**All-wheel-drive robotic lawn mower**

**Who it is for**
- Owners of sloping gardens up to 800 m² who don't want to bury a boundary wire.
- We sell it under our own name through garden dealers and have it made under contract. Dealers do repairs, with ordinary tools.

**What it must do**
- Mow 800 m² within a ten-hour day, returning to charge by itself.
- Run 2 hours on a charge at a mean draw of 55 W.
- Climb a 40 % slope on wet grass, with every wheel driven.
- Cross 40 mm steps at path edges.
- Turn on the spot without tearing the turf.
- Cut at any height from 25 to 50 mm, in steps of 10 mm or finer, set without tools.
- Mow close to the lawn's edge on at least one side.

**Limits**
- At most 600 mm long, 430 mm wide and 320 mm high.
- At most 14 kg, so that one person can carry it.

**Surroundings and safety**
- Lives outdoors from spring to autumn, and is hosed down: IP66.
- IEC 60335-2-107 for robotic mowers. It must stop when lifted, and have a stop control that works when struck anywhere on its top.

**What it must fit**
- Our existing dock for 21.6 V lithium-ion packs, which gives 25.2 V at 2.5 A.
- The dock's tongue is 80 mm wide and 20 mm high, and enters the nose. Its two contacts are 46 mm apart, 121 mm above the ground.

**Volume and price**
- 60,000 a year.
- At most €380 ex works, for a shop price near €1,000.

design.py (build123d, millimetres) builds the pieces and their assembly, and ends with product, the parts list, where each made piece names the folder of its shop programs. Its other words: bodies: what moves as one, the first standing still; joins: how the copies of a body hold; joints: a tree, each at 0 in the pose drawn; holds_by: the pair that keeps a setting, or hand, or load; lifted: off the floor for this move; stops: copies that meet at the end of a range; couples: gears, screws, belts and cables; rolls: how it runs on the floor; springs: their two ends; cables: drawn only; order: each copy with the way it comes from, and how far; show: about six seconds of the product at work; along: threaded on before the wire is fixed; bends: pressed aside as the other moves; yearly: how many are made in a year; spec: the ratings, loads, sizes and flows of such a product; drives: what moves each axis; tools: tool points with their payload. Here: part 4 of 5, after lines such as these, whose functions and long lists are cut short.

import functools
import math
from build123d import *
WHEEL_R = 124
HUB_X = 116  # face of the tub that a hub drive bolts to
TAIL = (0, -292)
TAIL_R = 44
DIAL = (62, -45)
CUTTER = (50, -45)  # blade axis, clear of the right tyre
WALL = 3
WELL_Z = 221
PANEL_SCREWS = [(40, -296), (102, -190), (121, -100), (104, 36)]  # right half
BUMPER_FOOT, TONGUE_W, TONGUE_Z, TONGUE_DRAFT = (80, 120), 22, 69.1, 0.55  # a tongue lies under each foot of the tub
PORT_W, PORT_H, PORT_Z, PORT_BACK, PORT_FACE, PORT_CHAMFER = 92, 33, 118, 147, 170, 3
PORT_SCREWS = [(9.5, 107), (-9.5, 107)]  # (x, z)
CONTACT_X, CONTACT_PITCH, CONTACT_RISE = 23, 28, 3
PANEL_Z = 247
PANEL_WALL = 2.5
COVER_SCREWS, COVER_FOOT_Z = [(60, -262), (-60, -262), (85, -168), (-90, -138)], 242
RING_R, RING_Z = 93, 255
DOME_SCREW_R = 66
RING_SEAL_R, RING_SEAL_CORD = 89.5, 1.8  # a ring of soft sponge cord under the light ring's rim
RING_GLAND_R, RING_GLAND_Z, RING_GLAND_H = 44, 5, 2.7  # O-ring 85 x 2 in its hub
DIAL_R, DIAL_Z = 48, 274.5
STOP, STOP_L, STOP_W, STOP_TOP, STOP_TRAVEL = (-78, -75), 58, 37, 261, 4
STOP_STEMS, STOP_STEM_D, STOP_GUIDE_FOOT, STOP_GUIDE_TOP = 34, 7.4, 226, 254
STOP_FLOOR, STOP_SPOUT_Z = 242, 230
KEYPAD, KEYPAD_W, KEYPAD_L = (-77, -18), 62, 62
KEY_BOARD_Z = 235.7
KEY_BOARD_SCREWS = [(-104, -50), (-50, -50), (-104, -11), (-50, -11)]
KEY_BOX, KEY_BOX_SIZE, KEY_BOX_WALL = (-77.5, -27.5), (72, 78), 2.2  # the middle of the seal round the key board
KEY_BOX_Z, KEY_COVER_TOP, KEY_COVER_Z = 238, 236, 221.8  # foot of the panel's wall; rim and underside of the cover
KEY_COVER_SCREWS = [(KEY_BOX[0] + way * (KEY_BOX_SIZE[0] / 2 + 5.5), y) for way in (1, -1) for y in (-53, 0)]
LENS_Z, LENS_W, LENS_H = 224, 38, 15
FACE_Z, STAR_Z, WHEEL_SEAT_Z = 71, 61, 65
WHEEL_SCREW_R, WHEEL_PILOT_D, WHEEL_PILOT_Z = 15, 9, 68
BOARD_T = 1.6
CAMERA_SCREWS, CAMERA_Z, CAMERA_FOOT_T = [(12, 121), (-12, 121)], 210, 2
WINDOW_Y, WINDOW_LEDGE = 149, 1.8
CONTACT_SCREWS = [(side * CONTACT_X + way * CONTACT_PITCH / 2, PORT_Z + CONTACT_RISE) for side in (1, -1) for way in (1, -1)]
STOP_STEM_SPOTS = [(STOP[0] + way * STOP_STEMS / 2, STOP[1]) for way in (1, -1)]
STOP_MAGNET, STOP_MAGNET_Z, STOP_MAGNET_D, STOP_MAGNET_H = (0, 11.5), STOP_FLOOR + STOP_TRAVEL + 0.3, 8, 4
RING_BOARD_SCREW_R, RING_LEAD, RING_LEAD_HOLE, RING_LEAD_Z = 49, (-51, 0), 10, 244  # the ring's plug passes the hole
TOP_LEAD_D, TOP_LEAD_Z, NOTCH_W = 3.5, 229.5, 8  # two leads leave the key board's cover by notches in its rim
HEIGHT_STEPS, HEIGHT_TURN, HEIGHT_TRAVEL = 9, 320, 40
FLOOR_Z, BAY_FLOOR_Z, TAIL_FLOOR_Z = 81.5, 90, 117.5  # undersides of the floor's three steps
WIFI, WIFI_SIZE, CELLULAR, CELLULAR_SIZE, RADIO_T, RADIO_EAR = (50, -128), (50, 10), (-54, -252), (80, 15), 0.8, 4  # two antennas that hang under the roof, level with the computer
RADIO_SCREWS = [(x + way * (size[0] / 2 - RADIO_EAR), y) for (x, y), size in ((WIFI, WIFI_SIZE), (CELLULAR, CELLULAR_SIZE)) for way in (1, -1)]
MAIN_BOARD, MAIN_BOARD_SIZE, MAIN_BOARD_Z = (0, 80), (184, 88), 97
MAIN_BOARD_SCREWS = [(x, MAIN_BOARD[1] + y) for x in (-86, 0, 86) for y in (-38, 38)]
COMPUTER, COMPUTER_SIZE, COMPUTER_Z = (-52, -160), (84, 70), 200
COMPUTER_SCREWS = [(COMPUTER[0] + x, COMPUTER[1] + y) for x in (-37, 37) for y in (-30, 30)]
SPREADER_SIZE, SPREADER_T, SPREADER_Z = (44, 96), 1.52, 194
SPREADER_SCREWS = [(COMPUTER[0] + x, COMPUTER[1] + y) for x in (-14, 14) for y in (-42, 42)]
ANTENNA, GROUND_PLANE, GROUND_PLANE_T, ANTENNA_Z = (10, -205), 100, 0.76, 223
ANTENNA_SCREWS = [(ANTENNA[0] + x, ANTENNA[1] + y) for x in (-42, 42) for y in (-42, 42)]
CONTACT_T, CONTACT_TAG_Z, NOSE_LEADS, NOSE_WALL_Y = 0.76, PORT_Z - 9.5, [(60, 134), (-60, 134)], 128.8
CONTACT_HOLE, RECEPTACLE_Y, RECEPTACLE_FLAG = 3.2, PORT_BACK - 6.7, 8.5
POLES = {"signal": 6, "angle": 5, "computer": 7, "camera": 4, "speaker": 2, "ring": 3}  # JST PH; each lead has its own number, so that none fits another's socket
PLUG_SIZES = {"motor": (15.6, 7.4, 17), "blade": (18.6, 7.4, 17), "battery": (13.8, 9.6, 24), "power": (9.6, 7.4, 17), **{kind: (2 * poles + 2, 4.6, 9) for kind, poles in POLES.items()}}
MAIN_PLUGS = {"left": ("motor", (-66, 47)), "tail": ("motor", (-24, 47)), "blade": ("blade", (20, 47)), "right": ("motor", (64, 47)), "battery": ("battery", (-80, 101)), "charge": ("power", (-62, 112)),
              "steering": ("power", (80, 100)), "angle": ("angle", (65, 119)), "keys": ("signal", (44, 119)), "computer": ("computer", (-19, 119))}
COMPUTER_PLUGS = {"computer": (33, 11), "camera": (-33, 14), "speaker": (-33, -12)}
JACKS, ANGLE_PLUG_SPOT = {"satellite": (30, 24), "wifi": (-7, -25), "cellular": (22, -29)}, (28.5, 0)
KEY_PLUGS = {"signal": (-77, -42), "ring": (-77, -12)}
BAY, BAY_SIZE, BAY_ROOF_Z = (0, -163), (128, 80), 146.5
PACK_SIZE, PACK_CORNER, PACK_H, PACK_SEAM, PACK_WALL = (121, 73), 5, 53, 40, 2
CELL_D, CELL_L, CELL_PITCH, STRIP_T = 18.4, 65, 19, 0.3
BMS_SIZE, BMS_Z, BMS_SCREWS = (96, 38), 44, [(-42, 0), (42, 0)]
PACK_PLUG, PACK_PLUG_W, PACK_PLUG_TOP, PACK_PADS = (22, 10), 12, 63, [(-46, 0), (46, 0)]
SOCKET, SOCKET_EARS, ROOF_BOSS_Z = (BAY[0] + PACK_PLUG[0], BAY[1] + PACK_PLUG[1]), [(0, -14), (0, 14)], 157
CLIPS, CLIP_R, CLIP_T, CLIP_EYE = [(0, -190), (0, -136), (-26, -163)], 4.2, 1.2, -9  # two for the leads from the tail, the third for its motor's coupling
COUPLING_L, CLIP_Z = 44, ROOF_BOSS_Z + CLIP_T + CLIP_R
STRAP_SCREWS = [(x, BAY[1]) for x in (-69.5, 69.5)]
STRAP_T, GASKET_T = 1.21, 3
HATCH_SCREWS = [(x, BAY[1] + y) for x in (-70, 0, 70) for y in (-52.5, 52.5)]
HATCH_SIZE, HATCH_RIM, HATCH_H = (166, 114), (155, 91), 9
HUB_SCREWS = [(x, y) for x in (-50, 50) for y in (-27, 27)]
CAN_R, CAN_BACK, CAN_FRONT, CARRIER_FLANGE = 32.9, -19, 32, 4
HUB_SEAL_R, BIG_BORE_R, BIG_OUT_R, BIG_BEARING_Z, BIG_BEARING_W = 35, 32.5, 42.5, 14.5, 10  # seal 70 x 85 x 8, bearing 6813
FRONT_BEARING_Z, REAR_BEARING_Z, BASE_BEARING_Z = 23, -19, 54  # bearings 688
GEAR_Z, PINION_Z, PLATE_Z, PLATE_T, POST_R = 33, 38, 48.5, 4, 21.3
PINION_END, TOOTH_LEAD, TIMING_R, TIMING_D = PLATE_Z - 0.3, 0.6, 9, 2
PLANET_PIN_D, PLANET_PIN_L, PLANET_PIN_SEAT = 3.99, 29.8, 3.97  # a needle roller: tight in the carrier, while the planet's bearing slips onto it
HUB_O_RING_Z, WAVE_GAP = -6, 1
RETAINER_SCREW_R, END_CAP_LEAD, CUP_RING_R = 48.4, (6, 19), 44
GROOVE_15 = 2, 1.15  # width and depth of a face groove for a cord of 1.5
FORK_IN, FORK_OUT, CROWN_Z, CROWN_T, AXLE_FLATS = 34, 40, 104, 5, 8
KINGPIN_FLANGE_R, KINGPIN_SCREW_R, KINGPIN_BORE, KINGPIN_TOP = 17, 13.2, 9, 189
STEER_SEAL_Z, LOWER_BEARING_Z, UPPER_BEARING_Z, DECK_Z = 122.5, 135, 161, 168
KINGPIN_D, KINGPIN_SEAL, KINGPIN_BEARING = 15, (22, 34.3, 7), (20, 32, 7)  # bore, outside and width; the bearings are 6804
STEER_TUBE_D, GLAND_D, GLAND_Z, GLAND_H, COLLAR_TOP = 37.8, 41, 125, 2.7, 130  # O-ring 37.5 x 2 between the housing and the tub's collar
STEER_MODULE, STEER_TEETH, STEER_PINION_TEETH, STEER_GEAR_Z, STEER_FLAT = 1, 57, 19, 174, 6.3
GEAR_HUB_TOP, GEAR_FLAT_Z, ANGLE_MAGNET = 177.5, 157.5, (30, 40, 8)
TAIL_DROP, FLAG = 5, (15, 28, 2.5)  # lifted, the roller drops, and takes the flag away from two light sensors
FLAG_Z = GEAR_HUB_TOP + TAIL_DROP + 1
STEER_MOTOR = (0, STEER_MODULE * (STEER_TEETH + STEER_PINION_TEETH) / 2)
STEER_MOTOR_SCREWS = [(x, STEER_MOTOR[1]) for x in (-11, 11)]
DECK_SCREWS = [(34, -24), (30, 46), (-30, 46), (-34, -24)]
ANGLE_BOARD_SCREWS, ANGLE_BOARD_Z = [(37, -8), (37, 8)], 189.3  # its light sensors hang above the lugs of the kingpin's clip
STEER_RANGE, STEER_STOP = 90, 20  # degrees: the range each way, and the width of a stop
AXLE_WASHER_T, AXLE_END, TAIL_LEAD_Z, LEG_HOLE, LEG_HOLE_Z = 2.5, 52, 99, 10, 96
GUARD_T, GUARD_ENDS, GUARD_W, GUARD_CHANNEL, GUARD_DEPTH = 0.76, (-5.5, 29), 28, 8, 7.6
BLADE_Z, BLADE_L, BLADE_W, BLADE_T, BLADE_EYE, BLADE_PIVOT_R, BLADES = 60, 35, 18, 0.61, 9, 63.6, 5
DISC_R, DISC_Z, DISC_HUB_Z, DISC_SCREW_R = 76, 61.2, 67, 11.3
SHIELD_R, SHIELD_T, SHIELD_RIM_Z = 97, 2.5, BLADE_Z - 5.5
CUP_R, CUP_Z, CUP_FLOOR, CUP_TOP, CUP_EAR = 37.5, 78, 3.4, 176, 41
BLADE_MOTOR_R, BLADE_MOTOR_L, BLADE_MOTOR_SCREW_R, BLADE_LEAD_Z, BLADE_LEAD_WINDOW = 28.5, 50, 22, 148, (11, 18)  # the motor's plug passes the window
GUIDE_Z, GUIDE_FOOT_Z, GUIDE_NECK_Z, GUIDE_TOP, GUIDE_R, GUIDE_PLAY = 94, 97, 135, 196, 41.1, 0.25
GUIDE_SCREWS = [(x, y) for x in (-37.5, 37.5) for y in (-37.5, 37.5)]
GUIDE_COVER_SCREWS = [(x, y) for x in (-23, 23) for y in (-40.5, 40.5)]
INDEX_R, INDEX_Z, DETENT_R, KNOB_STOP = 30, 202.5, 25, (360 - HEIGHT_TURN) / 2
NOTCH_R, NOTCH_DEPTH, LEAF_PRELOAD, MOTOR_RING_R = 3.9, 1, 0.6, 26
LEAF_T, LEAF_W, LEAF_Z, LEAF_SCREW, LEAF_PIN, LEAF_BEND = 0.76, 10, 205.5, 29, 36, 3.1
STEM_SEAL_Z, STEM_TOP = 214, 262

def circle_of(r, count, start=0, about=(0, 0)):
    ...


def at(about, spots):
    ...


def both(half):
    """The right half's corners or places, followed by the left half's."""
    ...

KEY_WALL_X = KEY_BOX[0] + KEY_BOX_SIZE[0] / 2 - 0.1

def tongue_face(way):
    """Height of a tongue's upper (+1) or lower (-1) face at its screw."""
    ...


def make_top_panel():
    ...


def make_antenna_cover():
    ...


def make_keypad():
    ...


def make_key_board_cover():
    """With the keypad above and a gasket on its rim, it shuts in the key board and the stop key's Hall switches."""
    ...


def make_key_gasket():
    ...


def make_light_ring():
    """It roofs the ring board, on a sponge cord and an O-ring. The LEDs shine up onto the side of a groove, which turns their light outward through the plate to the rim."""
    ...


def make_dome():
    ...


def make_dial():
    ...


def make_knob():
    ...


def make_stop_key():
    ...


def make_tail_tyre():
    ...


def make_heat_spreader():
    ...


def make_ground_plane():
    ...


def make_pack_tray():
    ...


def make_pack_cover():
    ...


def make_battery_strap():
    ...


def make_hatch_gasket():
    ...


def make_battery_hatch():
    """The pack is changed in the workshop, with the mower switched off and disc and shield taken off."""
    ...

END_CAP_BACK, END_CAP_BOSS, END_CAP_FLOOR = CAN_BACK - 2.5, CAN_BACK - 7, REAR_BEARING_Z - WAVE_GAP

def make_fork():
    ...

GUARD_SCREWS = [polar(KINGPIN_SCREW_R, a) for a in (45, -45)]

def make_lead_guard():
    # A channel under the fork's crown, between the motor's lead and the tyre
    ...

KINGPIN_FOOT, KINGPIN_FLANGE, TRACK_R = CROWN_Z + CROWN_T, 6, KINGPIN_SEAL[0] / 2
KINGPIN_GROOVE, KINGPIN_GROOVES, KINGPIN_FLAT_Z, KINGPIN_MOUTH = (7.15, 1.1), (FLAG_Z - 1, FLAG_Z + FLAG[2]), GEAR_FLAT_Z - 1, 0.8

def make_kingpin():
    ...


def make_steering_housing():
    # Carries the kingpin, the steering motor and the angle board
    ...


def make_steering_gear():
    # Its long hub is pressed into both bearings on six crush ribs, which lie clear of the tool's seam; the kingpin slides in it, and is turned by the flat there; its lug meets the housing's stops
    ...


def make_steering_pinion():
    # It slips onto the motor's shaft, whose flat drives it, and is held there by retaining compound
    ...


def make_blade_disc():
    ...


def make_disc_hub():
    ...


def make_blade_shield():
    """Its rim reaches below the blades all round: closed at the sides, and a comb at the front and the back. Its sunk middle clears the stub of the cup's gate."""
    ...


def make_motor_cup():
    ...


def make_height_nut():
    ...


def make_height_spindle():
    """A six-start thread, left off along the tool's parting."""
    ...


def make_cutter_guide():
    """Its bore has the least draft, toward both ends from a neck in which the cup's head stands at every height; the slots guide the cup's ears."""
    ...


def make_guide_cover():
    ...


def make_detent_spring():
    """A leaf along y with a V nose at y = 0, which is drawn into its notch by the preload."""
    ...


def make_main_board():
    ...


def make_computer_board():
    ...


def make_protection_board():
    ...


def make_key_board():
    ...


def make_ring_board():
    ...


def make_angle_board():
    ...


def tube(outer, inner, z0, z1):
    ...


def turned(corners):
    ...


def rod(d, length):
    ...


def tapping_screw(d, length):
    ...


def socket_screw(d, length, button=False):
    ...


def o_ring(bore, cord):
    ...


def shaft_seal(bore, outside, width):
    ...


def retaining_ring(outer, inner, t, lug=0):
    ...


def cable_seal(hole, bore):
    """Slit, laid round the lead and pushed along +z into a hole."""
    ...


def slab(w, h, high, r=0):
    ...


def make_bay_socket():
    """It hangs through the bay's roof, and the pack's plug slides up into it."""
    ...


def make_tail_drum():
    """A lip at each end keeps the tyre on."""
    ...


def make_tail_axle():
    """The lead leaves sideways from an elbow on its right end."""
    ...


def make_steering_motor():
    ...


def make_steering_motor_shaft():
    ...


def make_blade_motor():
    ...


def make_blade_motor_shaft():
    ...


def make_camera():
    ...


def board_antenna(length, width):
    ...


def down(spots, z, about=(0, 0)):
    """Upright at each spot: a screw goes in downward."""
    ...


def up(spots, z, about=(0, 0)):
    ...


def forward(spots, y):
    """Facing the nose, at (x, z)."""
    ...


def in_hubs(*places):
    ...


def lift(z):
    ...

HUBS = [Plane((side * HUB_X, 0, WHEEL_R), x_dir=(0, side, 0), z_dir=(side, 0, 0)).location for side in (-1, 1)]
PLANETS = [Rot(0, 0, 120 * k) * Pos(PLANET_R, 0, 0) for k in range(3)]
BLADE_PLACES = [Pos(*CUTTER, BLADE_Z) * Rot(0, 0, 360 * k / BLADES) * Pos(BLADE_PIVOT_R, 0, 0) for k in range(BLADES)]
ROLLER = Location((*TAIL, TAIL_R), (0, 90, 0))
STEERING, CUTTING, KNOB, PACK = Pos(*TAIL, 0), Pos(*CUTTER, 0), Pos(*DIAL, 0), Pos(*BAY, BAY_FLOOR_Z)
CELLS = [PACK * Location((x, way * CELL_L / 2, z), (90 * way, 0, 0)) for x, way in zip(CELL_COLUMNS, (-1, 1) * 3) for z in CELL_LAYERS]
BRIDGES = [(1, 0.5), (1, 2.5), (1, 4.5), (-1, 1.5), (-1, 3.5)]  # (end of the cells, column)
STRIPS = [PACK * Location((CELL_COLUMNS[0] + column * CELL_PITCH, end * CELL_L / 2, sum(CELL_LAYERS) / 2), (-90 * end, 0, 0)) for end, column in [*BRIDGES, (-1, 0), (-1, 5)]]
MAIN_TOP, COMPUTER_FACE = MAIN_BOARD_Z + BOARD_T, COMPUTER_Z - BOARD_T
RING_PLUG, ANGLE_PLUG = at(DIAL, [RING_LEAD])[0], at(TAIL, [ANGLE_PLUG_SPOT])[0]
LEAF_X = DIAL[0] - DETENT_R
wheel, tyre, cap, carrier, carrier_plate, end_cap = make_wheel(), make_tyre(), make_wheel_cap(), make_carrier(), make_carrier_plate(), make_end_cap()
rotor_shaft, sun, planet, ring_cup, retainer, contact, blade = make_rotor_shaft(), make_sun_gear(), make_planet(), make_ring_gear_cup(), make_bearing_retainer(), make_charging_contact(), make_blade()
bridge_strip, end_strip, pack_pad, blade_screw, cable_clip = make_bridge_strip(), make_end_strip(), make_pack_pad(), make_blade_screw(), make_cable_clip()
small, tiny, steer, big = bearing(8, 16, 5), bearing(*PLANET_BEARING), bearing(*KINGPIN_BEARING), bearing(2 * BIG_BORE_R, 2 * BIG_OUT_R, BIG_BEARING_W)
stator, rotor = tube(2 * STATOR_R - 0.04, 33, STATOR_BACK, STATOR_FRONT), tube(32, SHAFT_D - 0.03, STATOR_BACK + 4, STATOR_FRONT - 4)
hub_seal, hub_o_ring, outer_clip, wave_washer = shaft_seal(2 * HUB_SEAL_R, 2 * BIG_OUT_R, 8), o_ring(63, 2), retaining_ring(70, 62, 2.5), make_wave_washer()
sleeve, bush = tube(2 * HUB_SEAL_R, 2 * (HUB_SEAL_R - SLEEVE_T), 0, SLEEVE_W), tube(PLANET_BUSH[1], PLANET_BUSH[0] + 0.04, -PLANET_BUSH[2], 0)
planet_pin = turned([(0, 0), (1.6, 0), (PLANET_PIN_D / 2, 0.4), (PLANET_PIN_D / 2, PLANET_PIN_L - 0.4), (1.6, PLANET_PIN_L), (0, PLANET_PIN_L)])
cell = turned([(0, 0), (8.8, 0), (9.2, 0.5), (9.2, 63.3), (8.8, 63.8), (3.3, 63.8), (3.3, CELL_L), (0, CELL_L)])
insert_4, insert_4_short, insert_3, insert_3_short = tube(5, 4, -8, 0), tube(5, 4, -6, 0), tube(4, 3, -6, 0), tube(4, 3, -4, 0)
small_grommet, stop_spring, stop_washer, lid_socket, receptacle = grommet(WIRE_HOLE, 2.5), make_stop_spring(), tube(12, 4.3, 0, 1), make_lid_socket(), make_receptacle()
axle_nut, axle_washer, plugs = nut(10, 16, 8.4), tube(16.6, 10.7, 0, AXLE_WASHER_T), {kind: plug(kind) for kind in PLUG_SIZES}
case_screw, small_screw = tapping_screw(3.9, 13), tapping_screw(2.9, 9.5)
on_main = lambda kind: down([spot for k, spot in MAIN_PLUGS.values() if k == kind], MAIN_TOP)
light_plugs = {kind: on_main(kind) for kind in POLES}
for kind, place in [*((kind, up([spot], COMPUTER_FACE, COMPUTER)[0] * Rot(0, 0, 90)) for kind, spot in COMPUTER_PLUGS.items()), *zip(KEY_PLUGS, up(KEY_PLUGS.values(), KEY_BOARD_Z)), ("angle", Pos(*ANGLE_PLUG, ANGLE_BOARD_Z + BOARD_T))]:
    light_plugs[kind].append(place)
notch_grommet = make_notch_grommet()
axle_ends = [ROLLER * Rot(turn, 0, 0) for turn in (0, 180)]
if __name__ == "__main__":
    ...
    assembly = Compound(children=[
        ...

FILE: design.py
        *[p * case_screw for p in forward(PORT_SCREWS, PORT_BACK) + up(both([BUMPER_FOOT]), tongue_face(-1))],  # Bumper screw
        *[p * contact for p in forward([(x, PORT_Z) for x in (CONTACT_X, -CONTACT_X)], PORT_BACK)],  # Charging contact
        *[p * small_screw for p in forward(CONTACT_SCREWS, PORT_BACK + CONTACT_T)],  # Contact screw
        *[Location((x, RECEPTACLE_Y, CONTACT_TAG_Z), (0, turn, 0)) * receptacle for x, turn in ((CONTACT_X, 0), (-CONTACT_X, 180))],  # Receptacle
        Location() * make_top_panel(),  # Top panel-1
        *[p * tapping_screw(3.5, 13) for p in up(both(PANEL_SCREWS), WELL_Z - WALL)],  # Panel screw
        Location() * make_antenna_cover(),  # Antenna cover-1
        *[p * small_screw for p in up(COVER_SCREWS, COVER_FOOT_Z - PANEL_WALL)],  # Cover screw
        Pos(*KEYPAD, PANEL_Z) * make_keypad(),  # Keypad-1
        Pos(*DIAL, RING_Z) * make_light_ring(),  # Light ring-1
        KNOB * lift(RING_Z - GROOVE_15[1] / 2) * o_ring(2 * RING_SEAL_R, RING_SEAL_CORD),  # Outer light seal-1
        KNOB * lift(RING_Z + RING_GLAND_Z + RING_GLAND_H / 2) * o_ring(85, 2),  # Inner light seal-1
        Pos(*RING_PLUG, RING_LEAD_Z) * cable_seal(RING_LEAD_HOLE, TOP_LEAD_D),  # Ring lead seal-1
        KNOB * make_dome(),  # Dome-1
        *[p * tapping_screw(3.5, 16) for p in up(circle_of(DOME_SCREW_R, 4, 45), RING_Z - PANEL_WALL, DIAL)],  # Dome screw
        Pos(*DIAL, DIAL_Z) * make_dial(),  # Dial-1
        KNOB * make_knob(),  # Knob-1
        Pos(*STOP, 0) * make_stop_key(),  # Stop key-1
        Pos(*at(STOP, [STOP_MAGNET])[0], STOP_MAGNET_Z) * rod(STOP_MAGNET_D, STOP_MAGNET_H),  # Stop magnet-1
        *[p * stop_spring for p in down(STOP_STEM_SPOTS, STOP_FLOOR)],  # Stop spring
        *[p * stop_washer for p in up(STOP_STEM_SPOTS, STOP_GUIDE_FOOT)],  # Stop washer
        *[p * tapping_screw(3.5, 13) for p in up(STOP_STEM_SPOTS, STOP_GUIDE_FOOT - 1)],  # Stop screw
        forward([(0, LENS_Z)], WINDOW_Y)[0] * slab(LENS_W, LENS_H, 1, 2),  # Camera window-1
        Location() * make_camera(),  # Camera-1
        *[p * small_screw for p in up(CAMERA_SCREWS, CAMERA_Z - CAMERA_FOOT_T)],  # Camera screw
        # Drive wheels, left then right
        *[p * wheel for p in HUBS],  # Wheel
        *[p * tyre for p in HUBS],  # Tyre
        *[p * cap for p in HUBS],  # Wheel cap
        *[p * socket_screw(4, 10, True) for p in in_hubs(*down(circle_of(WHEEL_SCREW_R, 5), WHEEL_SEAT_Z + WALL))],  # Wheel screw
        *[p * insert_4 for p in in_hubs(*down(circle_of(WHEEL_SCREW_R, 5), WHEEL_SEAT_Z))],  # Wheel insert
        *[p * carrier for p in HUBS],  # Carrier
        *[p * socket_screw(4, 12) for p in in_hubs(*down(HUB_SCREWS, CARRIER_FLANGE))],  # Carrier screw
        *[p * hub_o_ring for p in in_hubs(lift(HUB_O_RING_Z))],  # Carrier ring
        *[p * sleeve for p in in_hubs(lift(CARRIER_FLANGE + 0.5))],  # Seal sleeve
        *[p * stator for p in HUBS],  # Wheel stator
        *[p * rotor for p in HUBS],  # Wheel rotor
        *[p * rotor_shaft for p in HUBS],  # Rotor shaft
        *[p * end_cap for p in HUBS],  # End cap
        *[p * wave_washer for p in in_hubs(lift(END_CAP_FLOOR))],  # Wave washer
        *[p * small[0] for p in in_hubs(lift(FRONT_BEARING_Z), lift(REAR_BEARING_Z), lift(BASE_BEARING_Z))],  # Small bearing inner
        *[p * small[1] for p in in_hubs(lift(FRONT_BEARING_Z), lift(REAR_BEARING_Z), lift(BASE_BEARING_Z))],  # Small bearing outer
        *[p * sun for p in HUBS],  # Sun gear
        *[p * planet for p in in_hubs(*PLANETS)],  # Planet
        *[p * lift(PLATE_Z + PLATE_T - PLANET_PIN_L) * planet_pin for p in in_hubs(*PLANETS)],  # Planet pin
        *[p * lift(GEAR_Z) * tiny[0] for p in in_hubs(*PLANETS)],  # Planet bearing inner
        *[p * lift(GEAR_Z) * tiny[1] for p in in_hubs(*PLANETS)],  # Planet bearing outer
        *[p * lift(PINION_END) * bush for p in in_hubs(*PLANETS)],  # Planet bush
        *[p * carrier_plate for p in HUBS],  # Carrier plate
        *[p * socket_screw(3, 10, True) for p in in_hubs(*down(circle_of(POST_R, 3, 60), PLATE_Z + PLATE_T))],  # Plate screw
        *[p * big[0] for p in in_hubs(lift(BIG_BEARING_Z))],  # Hub bearing inner
        *[p * big[1] for p in in_hubs(lift(BIG_BEARING_Z))],  # Hub bearing outer
        *[p * outer_clip for p in in_hubs(lift(BIG_BEARING_Z + BIG_BEARING_W))],  # Hub bearing clip
        *[p * ring_cup for p in HUBS],  # Ring gear cup
        *[p * retainer for p in HUBS],  # Bearing retainer
        *[p * o_ring(2 * CUP_RING_R, 1.5) for p in in_hubs(lift(BIG_BEARING_Z + GROOVE_15[1] / 2))],  # Retainer ring
        *[p * hub_seal for p in in_hubs(lift(BIG_BEARING_Z - 9.5))],  # Hub seal
        *[p * small_screw for p in in_hubs(*up(circle_of(RETAINER_SCREW_R, 6), BIG_BEARING_Z - WALL))],  # Retainer screw
        # Tail
        STEERING * make_steering_housing(),  # Steering housing-1
        *[p * case_screw for p in down(DECK_SCREWS, DECK_Z, TAIL)],  # Deck screw
        STEERING * lift(GLAND_Z + GLAND_H / 2) * o_ring(37.5, 2),  # Steering ring-1
        STEERING * lift(STEER_SEAL_Z) * shaft_seal(*KINGPIN_SEAL),  # Kingpin seal-1
        *[STEERING * lift(z) * steer[0] for z in (LOWER_BEARING_Z, UPPER_BEARING_Z)],  # Kingpin bearing inner
        *[STEERING * lift(z) * steer[1] for z in (LOWER_BEARING_Z, UPPER_BEARING_Z)],  # Kingpin bearing outer
        STEERING * make_kingpin(),  # Kingpin-1
        up([TAIL], KINGPIN_TOP)[0] * cable_seal(KINGPIN_BORE, 4),  # Cable seal-1
        STEERING * make_steering_gear(),  # Steering gear-1
        STEERING * lift(STEER_GEAR_Z + 3) * tube(ANGLE_MAGNET[1], ANGLE_MAGNET[0], 0, ANGLE_MAGNET[2]),  # Angle magnet-1
        *[STEERING * lift(z) * retaining_ring(18.6, 2 * KINGPIN_GROOVE[0], 1, lug=3.6) for z in KINGPIN_GROOVES],  # Kingpin clip
        STEERING * lift(FLAG_Z) * tube(FLAG[1], FLAG[0], 0, FLAG[2]),  # Lift flag-1
        STEERING * Pos(*STEER_MOTOR, 0) * make_steering_motor(),  # Steering motor-1
        STEERING * Pos(*STEER_MOTOR, 0) * make_steering_motor_shaft(),  # Steering motor shaft-1
        STEERING * Pos(*STEER_MOTOR, 0) * make_steering_pinion(),  # Steering pinion-1
        *[p * socket_screw(3, 8, True) for p in down(STEER_MOTOR_SCREWS, DECK_Z, TAIL)],  # Steering motor screw
        STEERING * make_fork(),  # Fork-1

        STEERING * lift(CROWN_Z - GUARD_T) * make_lead_guard(),  # Lead guard-1
        *[p * socket_screw(3, 10) for p in up(both(GUARD_SCREWS)[2:], CROWN_Z, TAIL) + up(GUARD_SCREWS, CROWN_Z - GUARD_T, TAIL)],  # Fork screw
        ROLLER * make_tail_axle(),  # Tail motor axle-1
        ROLLER * make_tail_drum(),  # Tail motor drum-1
        ROLLER * make_tail_tyre(),  # Tail tyre-1
        *[p * lift(FORK_OUT) * axle_washer for p in axle_ends],  # Axle washer
        *[p * lift(FORK_OUT + AXLE_WASHER_T) * axle_nut for p in axle_ends],  # Axle nut
        # Cutter
        CUTTING * make_cutter_guide(),  # Cutter guide-1
        *[p * case_screw for p in down(GUIDE_SCREWS, GUIDE_FOOT_Z + WALL, CUTTER)],  # Guide screw
        *[p * insert_3_short for p in down(GUIDE_COVER_SCREWS, GUIDE_TOP, CUTTER)],  # Guide insert
        CUTTING * make_guide_cover(),  # Guide cover-1
        *[p * socket_screw(3, 8, True) for p in down(GUIDE_COVER_SCREWS, GUIDE_TOP + WALL, CUTTER)],  # Guide cover screw
        CUTTING * lift(GUIDE_Z - 8) * shaft_seal(2 * CUP_R - 1.2, 90, 8),  # Cup seal-1
        KNOB * make_height_spindle(),  # Height spindle-1
        KNOB * lift(STEM_SEAL_Z) * o_ring(14, 2),  # Spindle ring-1
        Pos(LEAF_X, DIAL[1], LEAF_Z) * make_detent_spring(),  # Detent spring-1
        Pos(LEAF_X, DIAL[1] + LEAF_SCREW, LEAF_Z + LEAF_T) * tapping_screw(2.9, 8),  # Detent screw-1
        CUTTING * make_motor_cup(),  # Motor cup-1
        CUTTING * make_height_nut(),  # Height nut-1
        *[p * tapping_screw(3.5, 13) for p in down([(CUP_EAR, 0), (-CUP_EAR, 0)], CUP_TOP + WALL, CUTTER)],  # Nut screw
        CUTTING * lift(CUP_Z + CUP_FLOOR - GROOVE_15[1] / 2) * o_ring(2 * MOTOR_RING_R, 1.5),  # Blade motor ring-1
        CUTTING * make_blade_motor(),  # Blade motor-1
        CUTTING * make_blade_motor_shaft(),  # Blade motor shaft-1
        CUTTING * make_blade_shield(),  # Blade shield-1
        *[p * socket_screw(4, 12, True) for p in up(circle_of(BLADE_MOTOR_SCREW_R, 4, 45), CUP_Z - SHIELD_T, CUTTER)],  # Blade motor screw
        CUTTING * make_disc_hub(),  # Disc hub-1
        CUTTING * forward([(0, DISC_HUB_Z + 3.5)], 13.5)[0] * turned([(0, -10), (1.55, -10), (2, -9.5), (2, 0), (0, 0)]),  # Hub set screw-1
        up([CUTTER], DISC_HUB_Z - 2.5)[0] * tube(12, 4.3, 0, 1),  # Hub washer-1
        up([CUTTER], DISC_HUB_Z - 3.5)[0] * socket_screw(4, 10, True),  # Hub screw-1
        CUTTING * make_blade_disc(),  # Blade disc-1
        *[p * socket_screw(4, 10, True) for p in up(circle_of(DISC_SCREW_R, 3, 30), DISC_HUB_Z - WALL, CUTTER)],  # Disc screw
        *[p * insert_4_short for p in up(circle_of(BLADE_PIVOT_R, BLADES), DISC_Z, CUTTER)],  # Disc insert
        *[p * blade for p in BLADE_PLACES],  # Blade
        *[p * Rot(180, 0, 0) * blade_screw for p in BLADE_PLACES],  # Blade screw
        # Battery
        PACK * make_pack_tray(),  # Pack tray-1
        PACK * make_pack_cover(),  # Pack cover-1
        *[p * cell for p in CELLS],  # Cell
        *[p * bridge_strip for p in STRIPS[:5]],  # Bridge strip
        *[p * end_strip for p in STRIPS[5:]],  # End strip
        PACK * up([(0, 0)], BMS_Z + BOARD_T)[0] * make_protection_board(),  # Protection board-1
        *[PACK * p * tapping_screw(2.2, 6.5) for p in up(BMS_SCREWS, BMS_Z)],  # Protection board screw
        PACK * Pos(*PACK_PLUG, BMS_Z + BOARD_T) * slab(PACK_PLUG_W, PACK_PLUG_W, PACK_PLUG_TOP - BMS_Z - BOARD_T),  # Pack plug-1
        *[PACK * p * pack_pad for p in down(PACK_PADS, PACK_H)],  # Pack pad
        Pos(*SOCKET, 0) * make_bay_socket(),  # Bay socket-1
        *[p * small_screw for p in down(SOCKET_EARS, ROOF_BOSS_Z + 2.4, SOCKET)],  # Socket screw
        PACK * lift(-STRAP_T) * make_battery_strap(),  # Battery strap-1
        *[p * socket_screw(3, 6, True) for p in up(STRAP_SCREWS, BAY_FLOOR_Z - STRAP_T)],  # Strap screw
        PACK * lift(-GASKET_T) * make_hatch_gasket(),  # Hatch gasket-1
        PACK * make_battery_hatch(),  # Battery hatch-1
        *[p * socket_screw(3, 16, True) for p in up(HATCH_SCREWS, BAY_FLOOR_Z - HATCH_H)],  # Hatch screw
        # Boards and radios
        Pos(*MAIN_BOARD, MAIN_BOARD_Z) * make_main_board(),  # Main board-1
        *[p * small_screw for p in down(MAIN_BOARD_SCREWS, MAIN_TOP)],  # Main board screw
        up([COMPUTER], COMPUTER_Z)[0] * make_computer_board(),  # Computer board-1
        *[p * small_screw for p in up(COMPUTER_SCREWS, COMPUTER_FACE)],  # Computer screw
        up([COMPUTER], COMPUTER_FACE)[0] * slab(17, 17, 1.6),  # Processor-1
        up([COMPUTER], COMPUTER_FACE - 1.6)[0] * slab(17, 17, COMPUTER_FACE - 1.6 - SPREADER_Z),  # Thermal pad-1
        up([COMPUTER], SPREADER_Z)[0] * make_heat_spreader(),  # Heat spreader-1
        *[p * small_screw for p in up(SPREADER_SCREWS, SPREADER_Z - SPREADER_T)],  # Spreader screw
        Pos(*ANTENNA, ANTENNA_Z) * make_ground_plane(),  # Ground plane-1
        *[p * small_screw for p in down(ANTENNA_SCREWS, ANTENNA_Z + GROUND_PLANE_T)],  # Ground plane screw
        Pos(*ANTENNA, ANTENNA_Z + GROUND_PLANE_T) * slab(50, 50, 14, 5),  # Satellite antenna-1
        up([WIFI], COMPUTER_Z)[0] * board_antenna(*WIFI_SIZE),  # Wifi antenna-1
        up([CELLULAR], COMPUTER_Z)[0] * board_antenna(*CELLULAR_SIZE),  # Cellular antenna-1
        *[p * small_screw for p in up(RADIO_SCREWS, COMPUTER_Z - RADIO_T)],  # Antenna screw
        lift(KEY_BOARD_Z) * make_key_board(),  # Key board-1
        *[p * tapping_screw(2.9, 8) for p in up(KEY_BOARD_SCREWS, KEY_BOARD_Z)],  # Key board screw
        Location() * make_key_board_cover(),  # Key board cover-1
        lift(KEY_COVER_TOP) * make_key_gasket(),  # Key gasket-1
        *[Pos(KEY_WALL_X, y, TOP_LEAD_Z) * notch_grommet for _, y in KEY_PLUGS.values()],  # Key grommet
        *[p * tapping_screw(2.9, 8) for p in up(KEY_COVER_SCREWS, KEY_COVER_TOP - KEY_BOX_WALL)],  # Key cover screw
        Pos(*DIAL, RING_Z) * make_ring_board(),  # Ring board-1
        *[p * small_screw for p in down(circle_of(RING_BOARD_SCREW_R, 3, 90), RING_Z + BOARD_T, DIAL)],  # Ring board screw
        up([TAIL], ANGLE_BOARD_Z + BOARD_T)[0] * make_angle_board(),  # Angle board-1
        *[p * small_screw for p in down(ANGLE_BOARD_SCREWS, ANGLE_BOARD_Z + BOARD_T, TAIL)],  # Angle board screw
        *[p * plugs["motor"] for p in on_main("motor")],  # Motor plug
        on_main("blade")[0] * plugs["blade"],  # Blade plug-1
        on_main("battery")[0] * plugs["battery"],  # Battery plug-1
        *[p * plugs["power"] for p in on_main("power")],  # Power plug
        *[p * plugs["signal"] for p in light_plugs["signal"]],  # Signal plug
        *[p * plugs["angle"] for p in light_plugs["angle"]],  # Angle plug
        *[p * plugs["computer"] for p in light_plugs["computer"]],  # Computer plug
        *[p * plugs["camera"] for p in light_plugs["camera"]],  # Camera plug
        *[p * plugs["speaker"] for p in light_plugs["speaker"]],  # Speaker plug
        *[p * plugs["ring"] for p in light_plugs["ring"]],  # Ring plug
    ])


# ---- The product
GREY, DARK, BLACK, ORANGE, RED = "#c9cdd6 plastic", "#3a3d40 plastic", "#1d1f23 plastic", "#f26a1b plastic", "#e0392d plastic"
UP, DOWN, AHEAD = [0, 0, 1], [0, 0, -1], [0, 1, 0]
SIDES = {"left": (1, -1), "right": (2, 1)}  # number of the copies, and the way out along x


def made(name, material, finish, **more):
    return name, {"folder": name.lower().replace(" ", "_"), "material": material, "finish": finish, **more}


def bought(names, what, finish=None, **more):
    return [(name, {"bought": what, **({"finish": finish} if finish else {}), **more}) for name in names.split(", ")]


def sealed(name, size, *grams):
    return [bought(f"{name} {ring}", f"ball bearing {size}", "steel", material="bearing steel 100Cr6", grams=mass)[0] for ring, mass in zip(("inner", "outer"), grams)]


def tapped(spots, d, pitch, z0, z1):
    return [{"male": False, "d": d, "pitch": pitch, "from": [x, y, z0], "to": [x, y, z1]} for x, y in spots]


def copies(name, count, side=1):
    """The names of count copies; those of the second side follow the first side's."""
    return [f"{name}-{(side - 1) * count + k + 1}" for k in range(count)]


def put(names, way=None, travel=30, **more):
    return {"put": [names] if isinstance(names, str) else names, **({"from": way, "travel": travel} if way else {}), **more}


def group(name, *steps):
    return {"group": name, "steps": list(steps)}


def rings(name, number):
    return [f"{name} inner-{number}", f"{name} outer-{number}"]


def hinge(name, on, place, axis, **more):
    return {"name": name, "type": "hinge", "on": on, "moves": name, "at": list(place), "axis": axis, **more}


def hub_bodies(side, n):
    return {f"{side} wheel": [f"{name}-{n}" for name in ("Ring gear cup", "Bearing retainer", "Retainer ring", "Hub seal", "Hub bearing outer", "Wheel", "Tyre", "Wheel cap")] + [f"Small bearing outer-{3 * n}"]
            + copies("Retainer screw", 6, n) + copies("Wheel insert", 5, n) + copies("Wheel screw", 5, n),
            f"{side} rotor": [f"Rotor shaft-{n}", f"Wheel rotor-{n}", f"Sun gear-{n}", *copies("Small bearing inner", 3, n)[:2]],
            **{f"{side} planet {k + 1}": [copies(name, 3, n)[k] for name in ("Planet", "Planet bearing outer", "Planet bush")] for k in range(3)}}


def hub_joins(n):
    inner, outer, pins, planets = (copies(name, 3, n) for name in ("Small bearing inner", "Small bearing outer", "Planet pin", "Planet"))
    pressed = [(inner[0], f"Rotor shaft-{n}"), (inner[1], f"Rotor shaft-{n}"), (outer[0], f"Carrier-{n}"), (outer[2], f"Ring gear cup-{n}"),
               *((f"{a}-{n}", f"{b}-{n}") for a, b in (("Wheel rotor", "Rotor shaft"), ("Seal sleeve", "Carrier"), ("End cap", "Carrier"), ("Hub bearing inner", "Carrier"), ("Hub bearing outer", "Ring gear cup"), ("Hub seal", "Bearing retainer"))),
               *((pin, f"Carrier-{n}") for pin in pins), *zip(copies("Planet bearing outer", 3, n), planets), *zip(copies("Planet bush", 3, n), planets),
               *((insert, f"Ring gear cup-{n}") for insert in copies("Wheel insert", 5, n)), *((insert, "Tub-1") for insert in copies("Mount insert", 4, n))]
    return [*([a, b, "press"] for a, b in pressed), [f"Wheel stator-{n}", f"Carrier-{n}", "glue"], [f"Sun gear-{n}", f"Rotor shaft-{n}", "glue"], [f"Tyre-{n}", f"Wheel-{n}", "overmould"],
            [f"Wheel cap-{n}", f"Wheel-{n}", "snap"], [f"Hub bearing clip-{n}", f"Carrier-{n}", "snap"]]


def hub_steps(side, n, x):
    out, back = [x, 0, 0], [-x, 0, 0]
    return [group(f"{side} rotor", put(f"Rotor shaft-{n}"), put(f"Wheel rotor-{n}", back, 40), put(rings("Small bearing", 3 * n - 1), back, 10)),
            group(f"{side} end cap", put(f"End cap-{n}"), put(f"Wave washer-{n}", out, 10)),
            group(f"{side} retainer", put(f"Bearing retainer-{n}"), put(f"Hub seal-{n}", back, 12)),
            *(group(f"planet {k}", put(f"Planet-{k}"), put(rings("Planet bearing", k), back, 8), put(f"Planet bush-{k}", out, 8)) for k in range(3 * n - 2, 3 * n + 1)),
            group(f"{side} cup", put(f"Ring gear cup-{n}"), put(copies("Wheel insert", 5, n), out, 12), put(rings("Small bearing", 3 * n), back, 48), put(f"Retainer ring-{n}", back, 8)),
            group(f"{side} hub", put(f"Carrier-{n}"), put(f"Seal sleeve-{n}", out, 46), put(rings("Small bearing", 3 * n - 2), back, 55), put(f"Wheel stator-{n}", back, 45), put(f"@{side} rotor", back, 70),
                  put(f"@{side} end cap", back, 15), put(f"Sun gear-{n}", out, 20), put(copies("Planet pin", 3, n), out, 32), put(f"@{side} retainer", out, 50), put(rings("Hub bearing", n), out, 40),
                  put(f"Hub bearing clip-{n}", out, 28), *(put(f"@planet {k}", out, 24) for k in range(3 * n - 2, 3 * n + 1)), put(f"Carrier plate-{n}", out, 10), put(copies("Plate screw", 3, n), out, 14),
                  put(f"@{side} cup", out, 48), put(copies("Retainer screw", 6, n), back, 14), put(f"Carrier ring-{n}", back, 24)),
            group(f"{side} wheel", put(f"Wheel-{n}"), put(f"Tyre-{n}", out, 35))]


def route(d, *corners, **more):
    """A cable along straight runs, with a bend of 3.3 diameters at each corner."""
    points, stops = [Vector(*c[:3]) for c in corners], []
    for k, (corner, p) in enumerate(zip(corners, points)):
        body = corner[3] if len(corner) > 3 else "frame"
        a, b = (p - points[k - 1] if k else points[1] - p).normalized(), (points[k + 1] - p if k + 1 < len(points) else p - points[k - 1]).normalized()
        back = 3.3 * d * math.tan(math.radians(a.get_angle(b)) / 2)
        stops += [(body, p - a * back, a), (body, p + b * back, b)] if back > 0.01 else [(body, p, a)]
    return {"d": d, "finish": more.get("finish", "black rubber"), "through": [[body, [round(v, 2) for v in p], [round(v, 3) for v in way]] for body, p, way in stops]}


def cores(d, step, *corners):
    """Three wires side by side: plus, signal and minus."""
    return [route(d, *((x + k * step[0], y + k * step[1], z) for x, y, z in corners), finish=f"{colour} rubber") for k, colour in ((1, "red"), (0, "white"), (-1, "black"))]


def into(name, z):
    """The last two corners of a cable that comes down from z into a plug of the main board."""
    kind, spot = MAIN_PLUGS[name]
    return (*spot, z), (*spot, MAIN_TOP + PLUG_SIZES[kind][2])


def in_pack(x, y, z):
    return BAY[0] + x, BAY[1] + y, BAY_FLOOR_Z + z


def onto(name, z):
    """The same, up into a plug of the computer board."""
    spot = at(COMPUTER, [COMPUTER_PLUGS[name]])[0]
    return (*spot, z), (*spot, COMPUTER_FACE - PLUG_SIZES[name][2])


def from_keys(name):
    """The first two corners of a lead that leaves a plug of the key board sideways, through its grommet."""
    x, y = KEY_PLUGS[name]
    return (x + PLUG_SIZES[name][0] / 2 - 1, y, TOP_LEAD_Z), (KEY_WALL_X + 18, y, TOP_LEAD_Z)


def clipped(rise):
    """Two corners, between which a lead runs through the first two cable clips, so far above their middle."""
    return [(x, y + by, CLIP_Z + rise) for (x, y), by in zip(CLIPS, (-22, 16))]


def coupled(way):
    """A corner in line with the tail motor's coupling, and the coupling's end, ahead (+1) or behind (-1)."""
    return [(CLIPS[2][0], CLIPS[2][1] + way * (COUPLING_L / 2 + by), CLIP_Z) for by in (28, 0)]


def jack(name, z):
    return *at(COMPUTER, [JACKS[name]])[0], z


def charging_lead(side, *end):
    """Its loop lets the receptacle be pushed on while the bumper is still off."""
    (x, z), y = NOSE_LEADS[0], RECEPTACLE_Y - 1.25
    loop = [(CONTACT_X + RECEPTACLE_FLAG, y, CONTACT_TAG_Z), (52, y, CONTACT_TAG_Z), (66, 146, 101), (120, 148, 101), (120, 148, z), (x, 146, z)]
    return [*((side * p[0], *p[1:]) for p in loop), *end, (*end[-1][:2], MAIN_TOP + PLUG_SIZES["power"][2])]


STAINLESS = "stainless steel"
BLADE_MOTOR_FACE, COAX_Z, RADIO_LEAD_Z, CHARGE_PLUG = CUP_Z + CUP_FLOOR, COMPUTER_FACE - 2.2, COMPUTER_Z - RADIO_T - 0.6, MAIN_PLUGS["charge"][1]
CELL_WIRES = [(2.2, -44, -1, 41, "black rubber"), *((1.2, CELL_PITCH * k, -1 if k % 2 else 1, 34.4, "white rubber") for k in range(-2, 3)), (2.2, 44, -1, 41, "red rubber")]
ON_MAIN_BOARD = [*copies("Motor plug", 3), "Blade plug-1", "Battery plug-1", *copies("Power plug", 2), "Signal plug-1", "Angle plug-1", "Computer plug-1"]
ON_COMPUTER, ON_KEY_BOARD = ["Computer plug-2", "Camera plug-1", "Speaker plug-1"], ["Signal plug-2", "Ring plug-1"]

product = {
    "name": "All-wheel-drive robotic lawn mower",
    "yearly": 60000,
    "pieces": dict([
        made("Shell", "ASA", GREY), made("Skirt", "ASA", DARK), made("Bumper", "PP", DARK), made("Top panel", "PC", BLACK), made("Antenna cover", "PC", BLACK),
        made("Keypad", "PET", "#0e0f11 plastic", flexible=True), made("Light ring", "PC", "#7f86e8 plastic"), made("Dome", "ASA", "#bfc3c9 plastic"), made("Dial", "ASA", BLACK), made("Knob", "ASA", BLACK),
        made("Stop key", "ASA", RED), made("Stop spring", "stainless steel 304", STAINLESS), made("Key board cover", "PC", BLACK), made("Key gasket", "foam", "black foam"),
        made("Tub", "PP-GF30", DARK), made("Lid", "PP-GF30", DARK), made("Lid seal", "silicone", "#d8e2e0 plastic"), made("Charging contact", "phosphor bronze", "nickel"),
        made("Wheel", "PA6-GF30", "#2f3133 plastic"), made("Tyre", "TPU", ORANGE), made("Wheel cap", "ASA", "#2f3133 plastic"),
        made("Carrier", "aluminium A380", "aluminium", threads=tapped(circle_of(POST_R, 3, 60), 3, 0.5, PLATE_Z, PLATE_Z - 8)), made("Carrier plate", "aluminium A380", "aluminium"),
        made("End cap", "aluminium A380", "aluminium"), made("Rotor shaft", "steel C45", "steel"), made("Sun gear", "alloy steel 42CrMo4", "steel"), made("Planet", "acetal (POM)", "white plastic"),
        made("Ring gear cup", "PBT-GF30", BLACK), made("Bearing retainer", "PBT-GF30", BLACK),
        made("Steering housing", "PA6-GF30", BLACK), made("Kingpin", "stainless steel 303", STAINLESS, threads=tapped(circle_of(KINGPIN_SCREW_R, 4, 45), 3, 0.5, KINGPIN_FOOT, KINGPIN_FOOT + KINGPIN_FLANGE)),
        made("Steering gear", "PA6-GF30", BLACK), made("Steering pinion", "sintered steel", "steel"), made("Fork", "aluminium A380", "black paint"), made("Lead guard", "stainless steel 304", STAINLESS), made("Tail tyre", "TPU", ORANGE),
        made("Cutter guide", "PBT-GF30", BLACK), made("Guide cover", "PA6-GF30", BLACK), made("Height spindle", "PA6-GF30", "#70747a plastic"), made("Height nut", "acetal (POM)", "white plastic"),
        made("Detent spring", "stainless spring steel 301", STAINLESS, flexible=True), made("Motor cup", "PBT-GF30", BLACK), made("Blade shield", "PP-GF30", DARK),
        made("Disc hub", "aluminium 6061-T6", "aluminium", threads=[*tapped(circle_of(DISC_SCREW_R, 3, 30), 4, 0.7, DISC_HUB_Z, DISC_HUB_Z + 7), {"male": False, "d": 4, "pitch": 0.7, "from": [0, 15.5, DISC_HUB_Z + 3.5], "to": [0, 4, DISC_HUB_Z + 3.5]}]),
        made("Blade disc", "PA6-GF30", BLACK), made("Blade", "stainless steel 420", STAINLESS),
        # The strips are cut from nickel-plated stock
        made("Pack tray", "PC-ABS V0", BLACK), made("Pack cover", "PC-ABS V0", BLACK), made("Bridge strip", "steel DC01", "steel"), made("End strip", "steel DC01", "steel"), made("Pack pad", "foam", "black foam"),
        made("Battery strap", "stainless steel 304", STAINLESS), made("Hatch gasket", "foam", "black foam"), made("Battery hatch", "PP-GF30", DARK),
        made("Heat spreader", "aluminium 5052-H32", "aluminium"), made("Ground plane", "galvanised steel DX51D", "zinc steel"),
        *(made(name, "FR4", "green") for name in ("Main board", "Computer board", "Protection board", "Key board", "Ring board", "Angle board")),
        *bought("Lid screw, Shell screw, Skirt screw, Bumper screw, Deck screw, Guide screw", "TAPPING 3.9x13", STAINLESS),
        *bought("Panel screw, Nut screw, Stop screw", "TAPPING 3.5x13", STAINLESS), *bought("Dome screw", "TAPPING 3.5x16", STAINLESS),
        *bought("Speaker screw, Clip screw, Socket screw, Cover screw, Contact screw, Camera screw, Retainer screw, Main board screw, Computer screw, Spreader screw, Antenna screw, Ground plane screw, Ring board screw, Angle board screw", "TAPPING 2.9x9.5", STAINLESS),
        *bought("Detent screw, Key board screw, Key cover screw", "TAPPING 2.9x8", STAINLESS), *bought("Protection board screw", "TAPPING 2.2x6.5", STAINLESS),
        # The machine screws carry a locking patch, which their names leave out
        *bought("Wheel screw, Hub screw, Disc screw", "ISO7380 M4x10", STAINLESS), *bought("Blade motor screw", "ISO7380 M4x12", STAINLESS), *bought("Carrier screw", "ISO4762 M4x12", STAINLESS),
        *bought("Steering motor screw, Guide cover screw", "ISO7380 M3x8", STAINLESS), *bought("Plate screw", "ISO7380 M3x10"), *bought("Strap screw", "ISO7380 M3x6", STAINLESS),
        *bought("Hatch screw", "ISO7380 M3x16", STAINLESS), *bought("Fork screw", "ISO4762 M3x10", STAINLESS), *bought("Hub set screw", "ISO4026 M4x10", STAINLESS),
        *bought("Blade screw", "DIN 923 shoulder screw M4, shoulder 5.5 x 1.2", STAINLESS, material="stainless steel 304", grams=1.8, threads=[{"male": True, "d": 4, "pitch": 0.7, "from": [0, 0, -1.2], "to": [0, 0, -7.2]}]),
        *bought("Mount insert, Wheel insert", "INSERT M4x8"), *bought("Disc insert", "INSERT M4x6"), *bought("Bay insert", "INSERT M3x6"), *bought("Guide insert", "INSERT M3x4"),
        *bought("Stop washer, Hub washer", "ISO 7093 large washer M4", STAINLESS, material="stainless steel 304", grams=0.8), *bought("Lift flag", "ISO7089 M14", STAINLESS),
        *bought("Axle washer", "DIN 25201 wedge-lock washer pair M10", STAINLESS, material="stainless steel 316", grams=2.3), *bought("Axle nut", "ISO4032 M10x1", STAINLESS), *bought("Vent nut, Lid socket nut", "ISO4035 M12x1.5"),
        *bought("Planet pin", "needle roller DIN 5402-3 4 x 29.8, gauge -8/-10 um", "steel", material="bearing steel 100Cr6", grams=2.9),
        *sealed("Small bearing", "688-2RS 8 x 16 x 5", 1.3, 2.6), *sealed("Planet bearing", "MR84-2RS 4 x 8 x 3", 0.2, 0.4), *sealed("Kingpin bearing", "6804-2RS 20 x 32 x 7", 6, 12), *sealed("Hub bearing", "6813-2RS 65 x 85 x 10", 45, 85),
        *bought("Hub bearing clip", "circlip DIN 471 65 x 2.5", "blackened steel", material="spring steel", grams=18, flexible=True),
        *bought("Wave washer", "wave spring washer for bearing 688, 15.5 x 12 x 0.25", "blackened steel", material="spring steel", grams=0.15, flexible=True),
        *bought("Planet bush", "wrapped plain bush ISO 3547 4 x 5.5 x 6, PTFE lined", "steel", material="steel", grams=0.5),
        *bought("Seal sleeve", "shaft wear sleeve 70 x 9, hard stainless steel, ground free of lead", STAINLESS, material="stainless steel 420", grams=4.6),
        *bought("Kingpin clip", "circlip DIN 471 15 x 1", "blackened steel", material="spring steel", grams=0.7, flexible=True),
        *bought("Hub seal", "shaft seal 70 x 85 x 8 NBR", "black rubber", material="rubber NBR", grams=26), *bought("Cup seal", "wiper seal 75 x 90 x 8 NBR", "black rubber", material="rubber NBR", grams=28),
        *bought("Kingpin seal", "shaft seal 22 x 34 x 7 NBR", "black rubber", material="rubber NBR", grams=6), *bought("Carrier ring", "ORING 63x2"), *bought("Steering ring", "ORING 37.5x2"), *bought("Spindle ring", "ORING 14x2"),
        *bought("Retainer ring", "ORING 88x1.5"), *bought("Blade motor ring", "ORING 52x1.5"), *bought("Speaker ring", "ORING 36x2"), *bought("Cable clip", "P-clip 8, nylon", BLACK, material="PA6", grams=0.6),
        *bought("Nose grommet, Antenna grommet", "cable grommet 2.5 x 8 EPDM", "black rubber", material="rubber EPDM", grams=0.5),
        *bought("Cable seal", "slit cable sealing sleeve 4 x 9 EPDM", "black rubber", material="rubber EPDM", grams=0.9),
        *bought("Ring lead seal", "slit cable sealing sleeve 3.5 x 10 EPDM", "black rubber", material="rubber EPDM", grams=1), *bought("Inner light seal", "ORING 85x2"),
        *bought("Outer light seal", "closed-cell silicone sponge cord 1.8, soft (ASTM D1056 2D1), joined to a ring of 179", "black foam", material="foam", grams=0.5),
        *bought("Key grommet", "slide-in cable grommet 3.5 for a notch 8 wide, EPDM", "black rubber", material="rubber EPDM", grams=0.5),
        *bought("Vent", "pressure vent M12 x 1.5 with membrane, IP68", BLACK, material="PA6", grams=3, threads=[{"male": True, "d": 12, "pitch": 1.5, "from": [0, 0, 0], "to": [0, 0, -10]}]),
        *bought("Wheel stator", "frameless brushless motor 60 x 30, 24 V 25 W, 0.22 N m, with Hall sensors", "copper", material="steel", grams=370),
        *bought("Wheel rotor", "frameless brushless motor 60 x 30, 24 V 25 W, 0.22 N m, with Hall sensors", "steel", material="steel", grams=120),
        *bought("Tail motor axle", "geared brushless hub motor 68 x 62, 24 V 15 W, 15:1 planetary, Hall sensors, IP66", "steel", material="steel", grams=105,
                threads=[{"male": True, "d": 10, "pitch": 1, "from": [0, 0, way * FORK_OUT], "to": [0, 0, way * AXLE_END]} for way in (1, -1)]),
        *bought("Tail motor drum", "geared brushless hub motor 68 x 62, 24 V 15 W, 15:1 planetary, Hall sensors, IP66", "black paint", material="aluminium", grams=760),
        *bought("Steering motor", "DC gear motor 30 x 42, 24 V 6 W, 50:1 planetary, 0.6 N m", "steel", material="steel", grams=140, threads=tapped([(x, 0) for x, _ in STEER_MOTOR_SCREWS], 3, 0.5, DECK_Z - WALL, DECK_Z - WALL - 7)),
        *bought("Steering motor shaft", "DC gear motor 30 x 42, 24 V 6 W, 50:1 planetary, 0.6 N m", "steel", material="steel", grams=5),
        *bought("Blade motor", "brushless motor 57 x 50, 18 V 65 W, 2500 rpm, Hall sensors, sealed 608 bearings", "black paint", material="steel", grams=570, threads=tapped(circle_of(BLADE_MOTOR_SCREW_R, 4, 45), 4, 0.7, BLADE_MOTOR_FACE, BLADE_MOTOR_FACE + 8)),
        *bought("Blade motor shaft", "brushless motor 57 x 50, 18 V 65 W, 2500 rpm, Hall sensors, sealed 608 bearings", "steel", material="steel", grams=30, threads=tapped([(0, 0)], 4, 0.7, DISC_HUB_Z - 2, DISC_HUB_Z + 9)),
        *bought("Cell", "lithium-ion cell 18650, 3.6 V 3.5 Ah 10 A, steel can", "#4f7fd0 plastic", material="steel", grams=48),
        *bought("Stop magnet", "MAGNET 8x4"), *bought("Angle magnet", "ring magnet 40 x 30 x 8, diametric, N42", "nickel", material="steel", grams=33),
        *bought("Camera", "colour camera module 140 degrees, USB, 5 V 1 W, sealed", BLACK, material="aluminium", grams=28),
        *bought("Camera window", "tinted cover glass 38 x 15 x 1", "#15181c plastic", material="glass", grams=1.5), *bought("Speaker", "waterproof speaker 40 mm, 8 ohm 2 W", BLACK, material="ABS", grams=32),
        *bought("Satellite antenna", "active triple-band GNSS patch antenna 50 x 50, self-adhesive", "#d9cdb4 plastic", material="ceramic", grams=115),
        *bought("Wifi antenna", "board antenna 2.4 GHz 50 x 10 with U.FL lead", BLACK, material="FR4", grams=1.2),
        *bought("Cellular antenna", "board antenna LTE 80 x 15 with U.FL lead", BLACK, material="FR4", grams=2.4),
        *bought("Processor", "vision processor chip with USB host, DRAM, clock and core regulators in its package, BGA 17 x 17, 2.5 W", BLACK, material="epoxy", grams=1.5),
        *bought("Thermal pad", "thermal pad 17 x 17 x 3", "#8fa3c0 plastic", material="silicone", grams=2.5),
        *bought("Blade plug", "Micro-Fit 3.0 connector, 10 poles, socket with plug", BLACK, material="PA6", grams=4.8),
        *bought("Motor plug", "Micro-Fit 3.0 connector, 8 poles, socket with plug", BLACK, material="PA6", grams=4), *bought("Power plug", "Micro-Fit 3.0 connector, 4 poles, socket with plug", BLACK, material="PA6", grams=2.5),

        *(bought(f"{kind.capitalize()} plug", f"JST PH connector, {poles} poles, socket with plug", "white plastic", material="PA6", grams=round(0.16 * poles, 1))[0] for kind, poles in POLES.items()),
        *bought("Battery plug", "Mini-Fit Jr connector, 6 poles, 9 A a pole, socket with plug", "white plastic", material="PA6", grams=6),
        *(bought(name, f"M8 connector, {poles} poles, IP67, panel socket M12 x 1.5 with its seal and angled plug", BLACK, material="PA6", grams=12, threads=[{"male": True, "d": 12, "pitch": 1.5, "from": [0, 0, 0], "to": [0, 0, -10]}])[0]
          for name, poles in (("Lid socket", 6), ("Camera socket", 4))),
        *bought("Tail coupling", "round motor connector 8.4 x 44, 8 poles, socket with plug", BLACK, material="PA6", grams=4),
        *bought("Receptacle", "insulated flag receptacle 4.8 x 0.8", "#d8e2e0 plastic", material="brass", grams=0.6),
        *bought("Pack plug", "battery blade plug for a board, 2 power and 2 signal poles, 20 A", BLACK, material="PA6", grams=4),
        *bought("Bay socket", "floating battery blade socket, 2 power and 2 signal poles, 20 A", BLACK, material="PA6", grams=6),
    ]),
    "bodies": {
        "frame": ["Tub-1"],
        **hub_bodies("left", 1), **hub_bodies("right", 2),
        "steering": ["Steering gear-1", "Angle magnet-1", *copies("Kingpin bearing inner", 2)],
        "fork": ["Kingpin-1", "Cable seal-1", *copies("Kingpin clip", 2), "Lift flag-1", "Fork-1", "Lead guard-1", *copies("Fork screw", 4), "Tail motor axle-1", *copies("Axle washer", 2), *copies("Axle nut", 2)],
        "steering pinion": ["Steering pinion-1", "Steering motor shaft-1"],
        "tail wheel": ["Tail motor drum-1", "Tail tyre-1"],
        "knob": ["Height spindle-1", "Knob-1", "Spindle ring-1"],
        "cutter": ["Motor cup-1", "Height nut-1", *copies("Nut screw", 2), "Blade motor ring-1", "Blade motor-1", "Blade shield-1", *copies("Blade motor screw", 4)],
        "blade disc": ["Blade motor shaft-1", "Disc hub-1", "Hub set screw-1", "Hub washer-1", "Hub screw-1", "Blade disc-1", *copies("Disc screw", 3), *copies("Disc insert", BLADES), *copies("Blade screw", BLADES)],
        **{f"blade {k + 1}": [name] for k, name in enumerate(copies("Blade", BLADES))},
        "stop key": ["Stop key-1", "Stop magnet-1", *copies("Stop washer", 2), *copies("Stop screw", 2)],
    },
    "joins": [
        *hub_joins(1), *hub_joins(2),
        *([name, "Tub-1", "press"] for name in [*copies("Bay insert", 8), "Cup seal-1"]), *([name, "Cutter guide-1", "press"] for name in copies("Guide insert", 4)),
        *([name, "Blade disc-1", "press"] for name in copies("Disc insert", BLADES)), *([name, "Steering housing-1", "press"] for name in [*copies("Kingpin bearing outer", 2), "Kingpin seal-1"]),
        *([name, "Steering gear-1", "press"] for name in copies("Kingpin bearing inner", 2)), *([name, "Kingpin-1", "snap"] for name in copies("Kingpin clip", 2)), ["Angle magnet-1", "Steering gear-1", "glue"],
        ["Steering pinion-1", "Steering motor shaft-1", "glue"], ["Tail tyre-1", "Tail motor drum-1", "press"], ["Stop magnet-1", "Stop key-1", "glue"],
        ["Cable seal-1", "Kingpin-1", "press"], ["Ring lead seal-1", "Top panel-1", "press"], ["Key gasket-1", "Key board cover-1", "glue"], ["Tail coupling-1", "Cable clip-3", "clamp"], *([f"Receptacle-{k}", f"Charging contact-{k}", "press"] for k in (1, 2)),
        ["Keypad-1", "Top panel-1", "glue"], ["Dial-1", "Dome-1", "glue"], ["Camera window-1", "Shell-1", "glue"], ["Satellite antenna-1", "Ground plane-1", "glue"],
        ["Pack cover-1", "Pack tray-1", "weld"], *([name, "Pack cover-1", "glue"] for name in copies("Pack pad", 2)), ["Pack plug-1", "Protection board-1", "solder"],
        ["Processor-1", "Computer board-1", "solder"], ["Thermal pad-1", "Processor-1", "glue"],
        *([f"Bridge strip-{k + 1}", f"Cell-{int(2 * column) + j}", "weld"] for k, (_, column) in enumerate(BRIDGES) for j in range(4)),
        *([f"End strip-{k + 1}", f"Cell-{first + j}", "weld"] for k, first in enumerate((1, 11)) for j in range(2)),
        *([name, "Main board-1", "solder"] for name in ON_MAIN_BOARD), *([name, "Computer board-1", "solder"] for name in ON_COMPUTER),
        *([name, "Key board-1", "solder"] for name in ON_KEY_BOARD), ["Angle plug-2", "Angle board-1", "solder"],
    ],
    "joints": [
        *(hinge(f"{side} {name}", "frame", (x * HUB_X, 0, WHEEL_R), [-1, 0, 0]) for side, (_, x) in SIDES.items() for name in ("wheel", "rotor")),
        *(hinge(f"{side} planet {k + 1}", "frame", (hub * p * lift(GEAR_Z)).position, [-1, 0, 0]) for side, hub in zip(SIDES, HUBS) for k, p in enumerate(PLANETS)),
        hinge("steering", "frame", (*TAIL, LOWER_BEARING_Z), UP, range=[-STEER_RANGE, STEER_RANGE]),
        hinge("steering pinion", "frame", (*at(TAIL, [STEER_MOTOR])[0], STEER_GEAR_Z), UP),
        {"name": "tail drop", "type": "slide", "on": "steering", "moves": "fork", "at": [*TAIL, LOWER_BEARING_Z], "axis": UP, "range": [-TAIL_DROP, 0], "holds_by": "load", "lifted": True},
        hinge("tail wheel", "fork", (*TAIL, TAIL_R), [-1, 0, 0]),
        hinge("knob", "frame", (*DIAL, INDEX_Z), UP, range=[0, HEIGHT_TURN], holds_by=["Detent spring-1", "Height spindle-1"]),
        {"name": "cutting height", "type": "slide", "on": "frame", "moves": "cutter", "at": [*CUTTER, GUIDE_Z], "axis": UP, "range": [-HEIGHT_TRAVEL, 0]},
        hinge("blade disc", "cutter", (*CUTTER, DISC_HUB_Z), UP),
        *(hinge(f"blade {k + 1}", "blade disc", p.position, UP) for k, p in enumerate(BLADE_PLACES)),
        # The key springs back; a latch on the main board keeps the stop until the keypad frees it
        {"name": "stop key", "type": "slide", "on": "frame", "moves": "stop key", "at": [*STOP, STOP_FLOOR], "axis": DOWN, "range": [0, STOP_TRAVEL]},
    ],
    "stops": [
        *({"joint": "knob", "at": end, "between": ["Height spindle-1", "Guide cover-1"]} for end in (0, HEIGHT_TURN)),
        {"joint": "cutting height", "at": 0, "between": ["Height nut-1", "Guide cover-1"]}, {"joint": "cutting height", "at": -HEIGHT_TRAVEL, "between": ["Motor cup-1", "Cutter guide-1"]},
        {"joint": "tail drop", "at": 0, "between": ["Kingpin-1", "Kingpin bearing inner-1"]}, {"joint": "tail drop", "at": -TAIL_DROP, "between": ["Kingpin clip-1", "Steering gear-1"]},
        {"joint": "stop key", "at": 0, "between": ["Stop washer-1", "Top panel-1"]}, {"joint": "stop key", "at": STOP_TRAVEL, "between": ["Stop key-1", "Top panel-1"]},
    ],
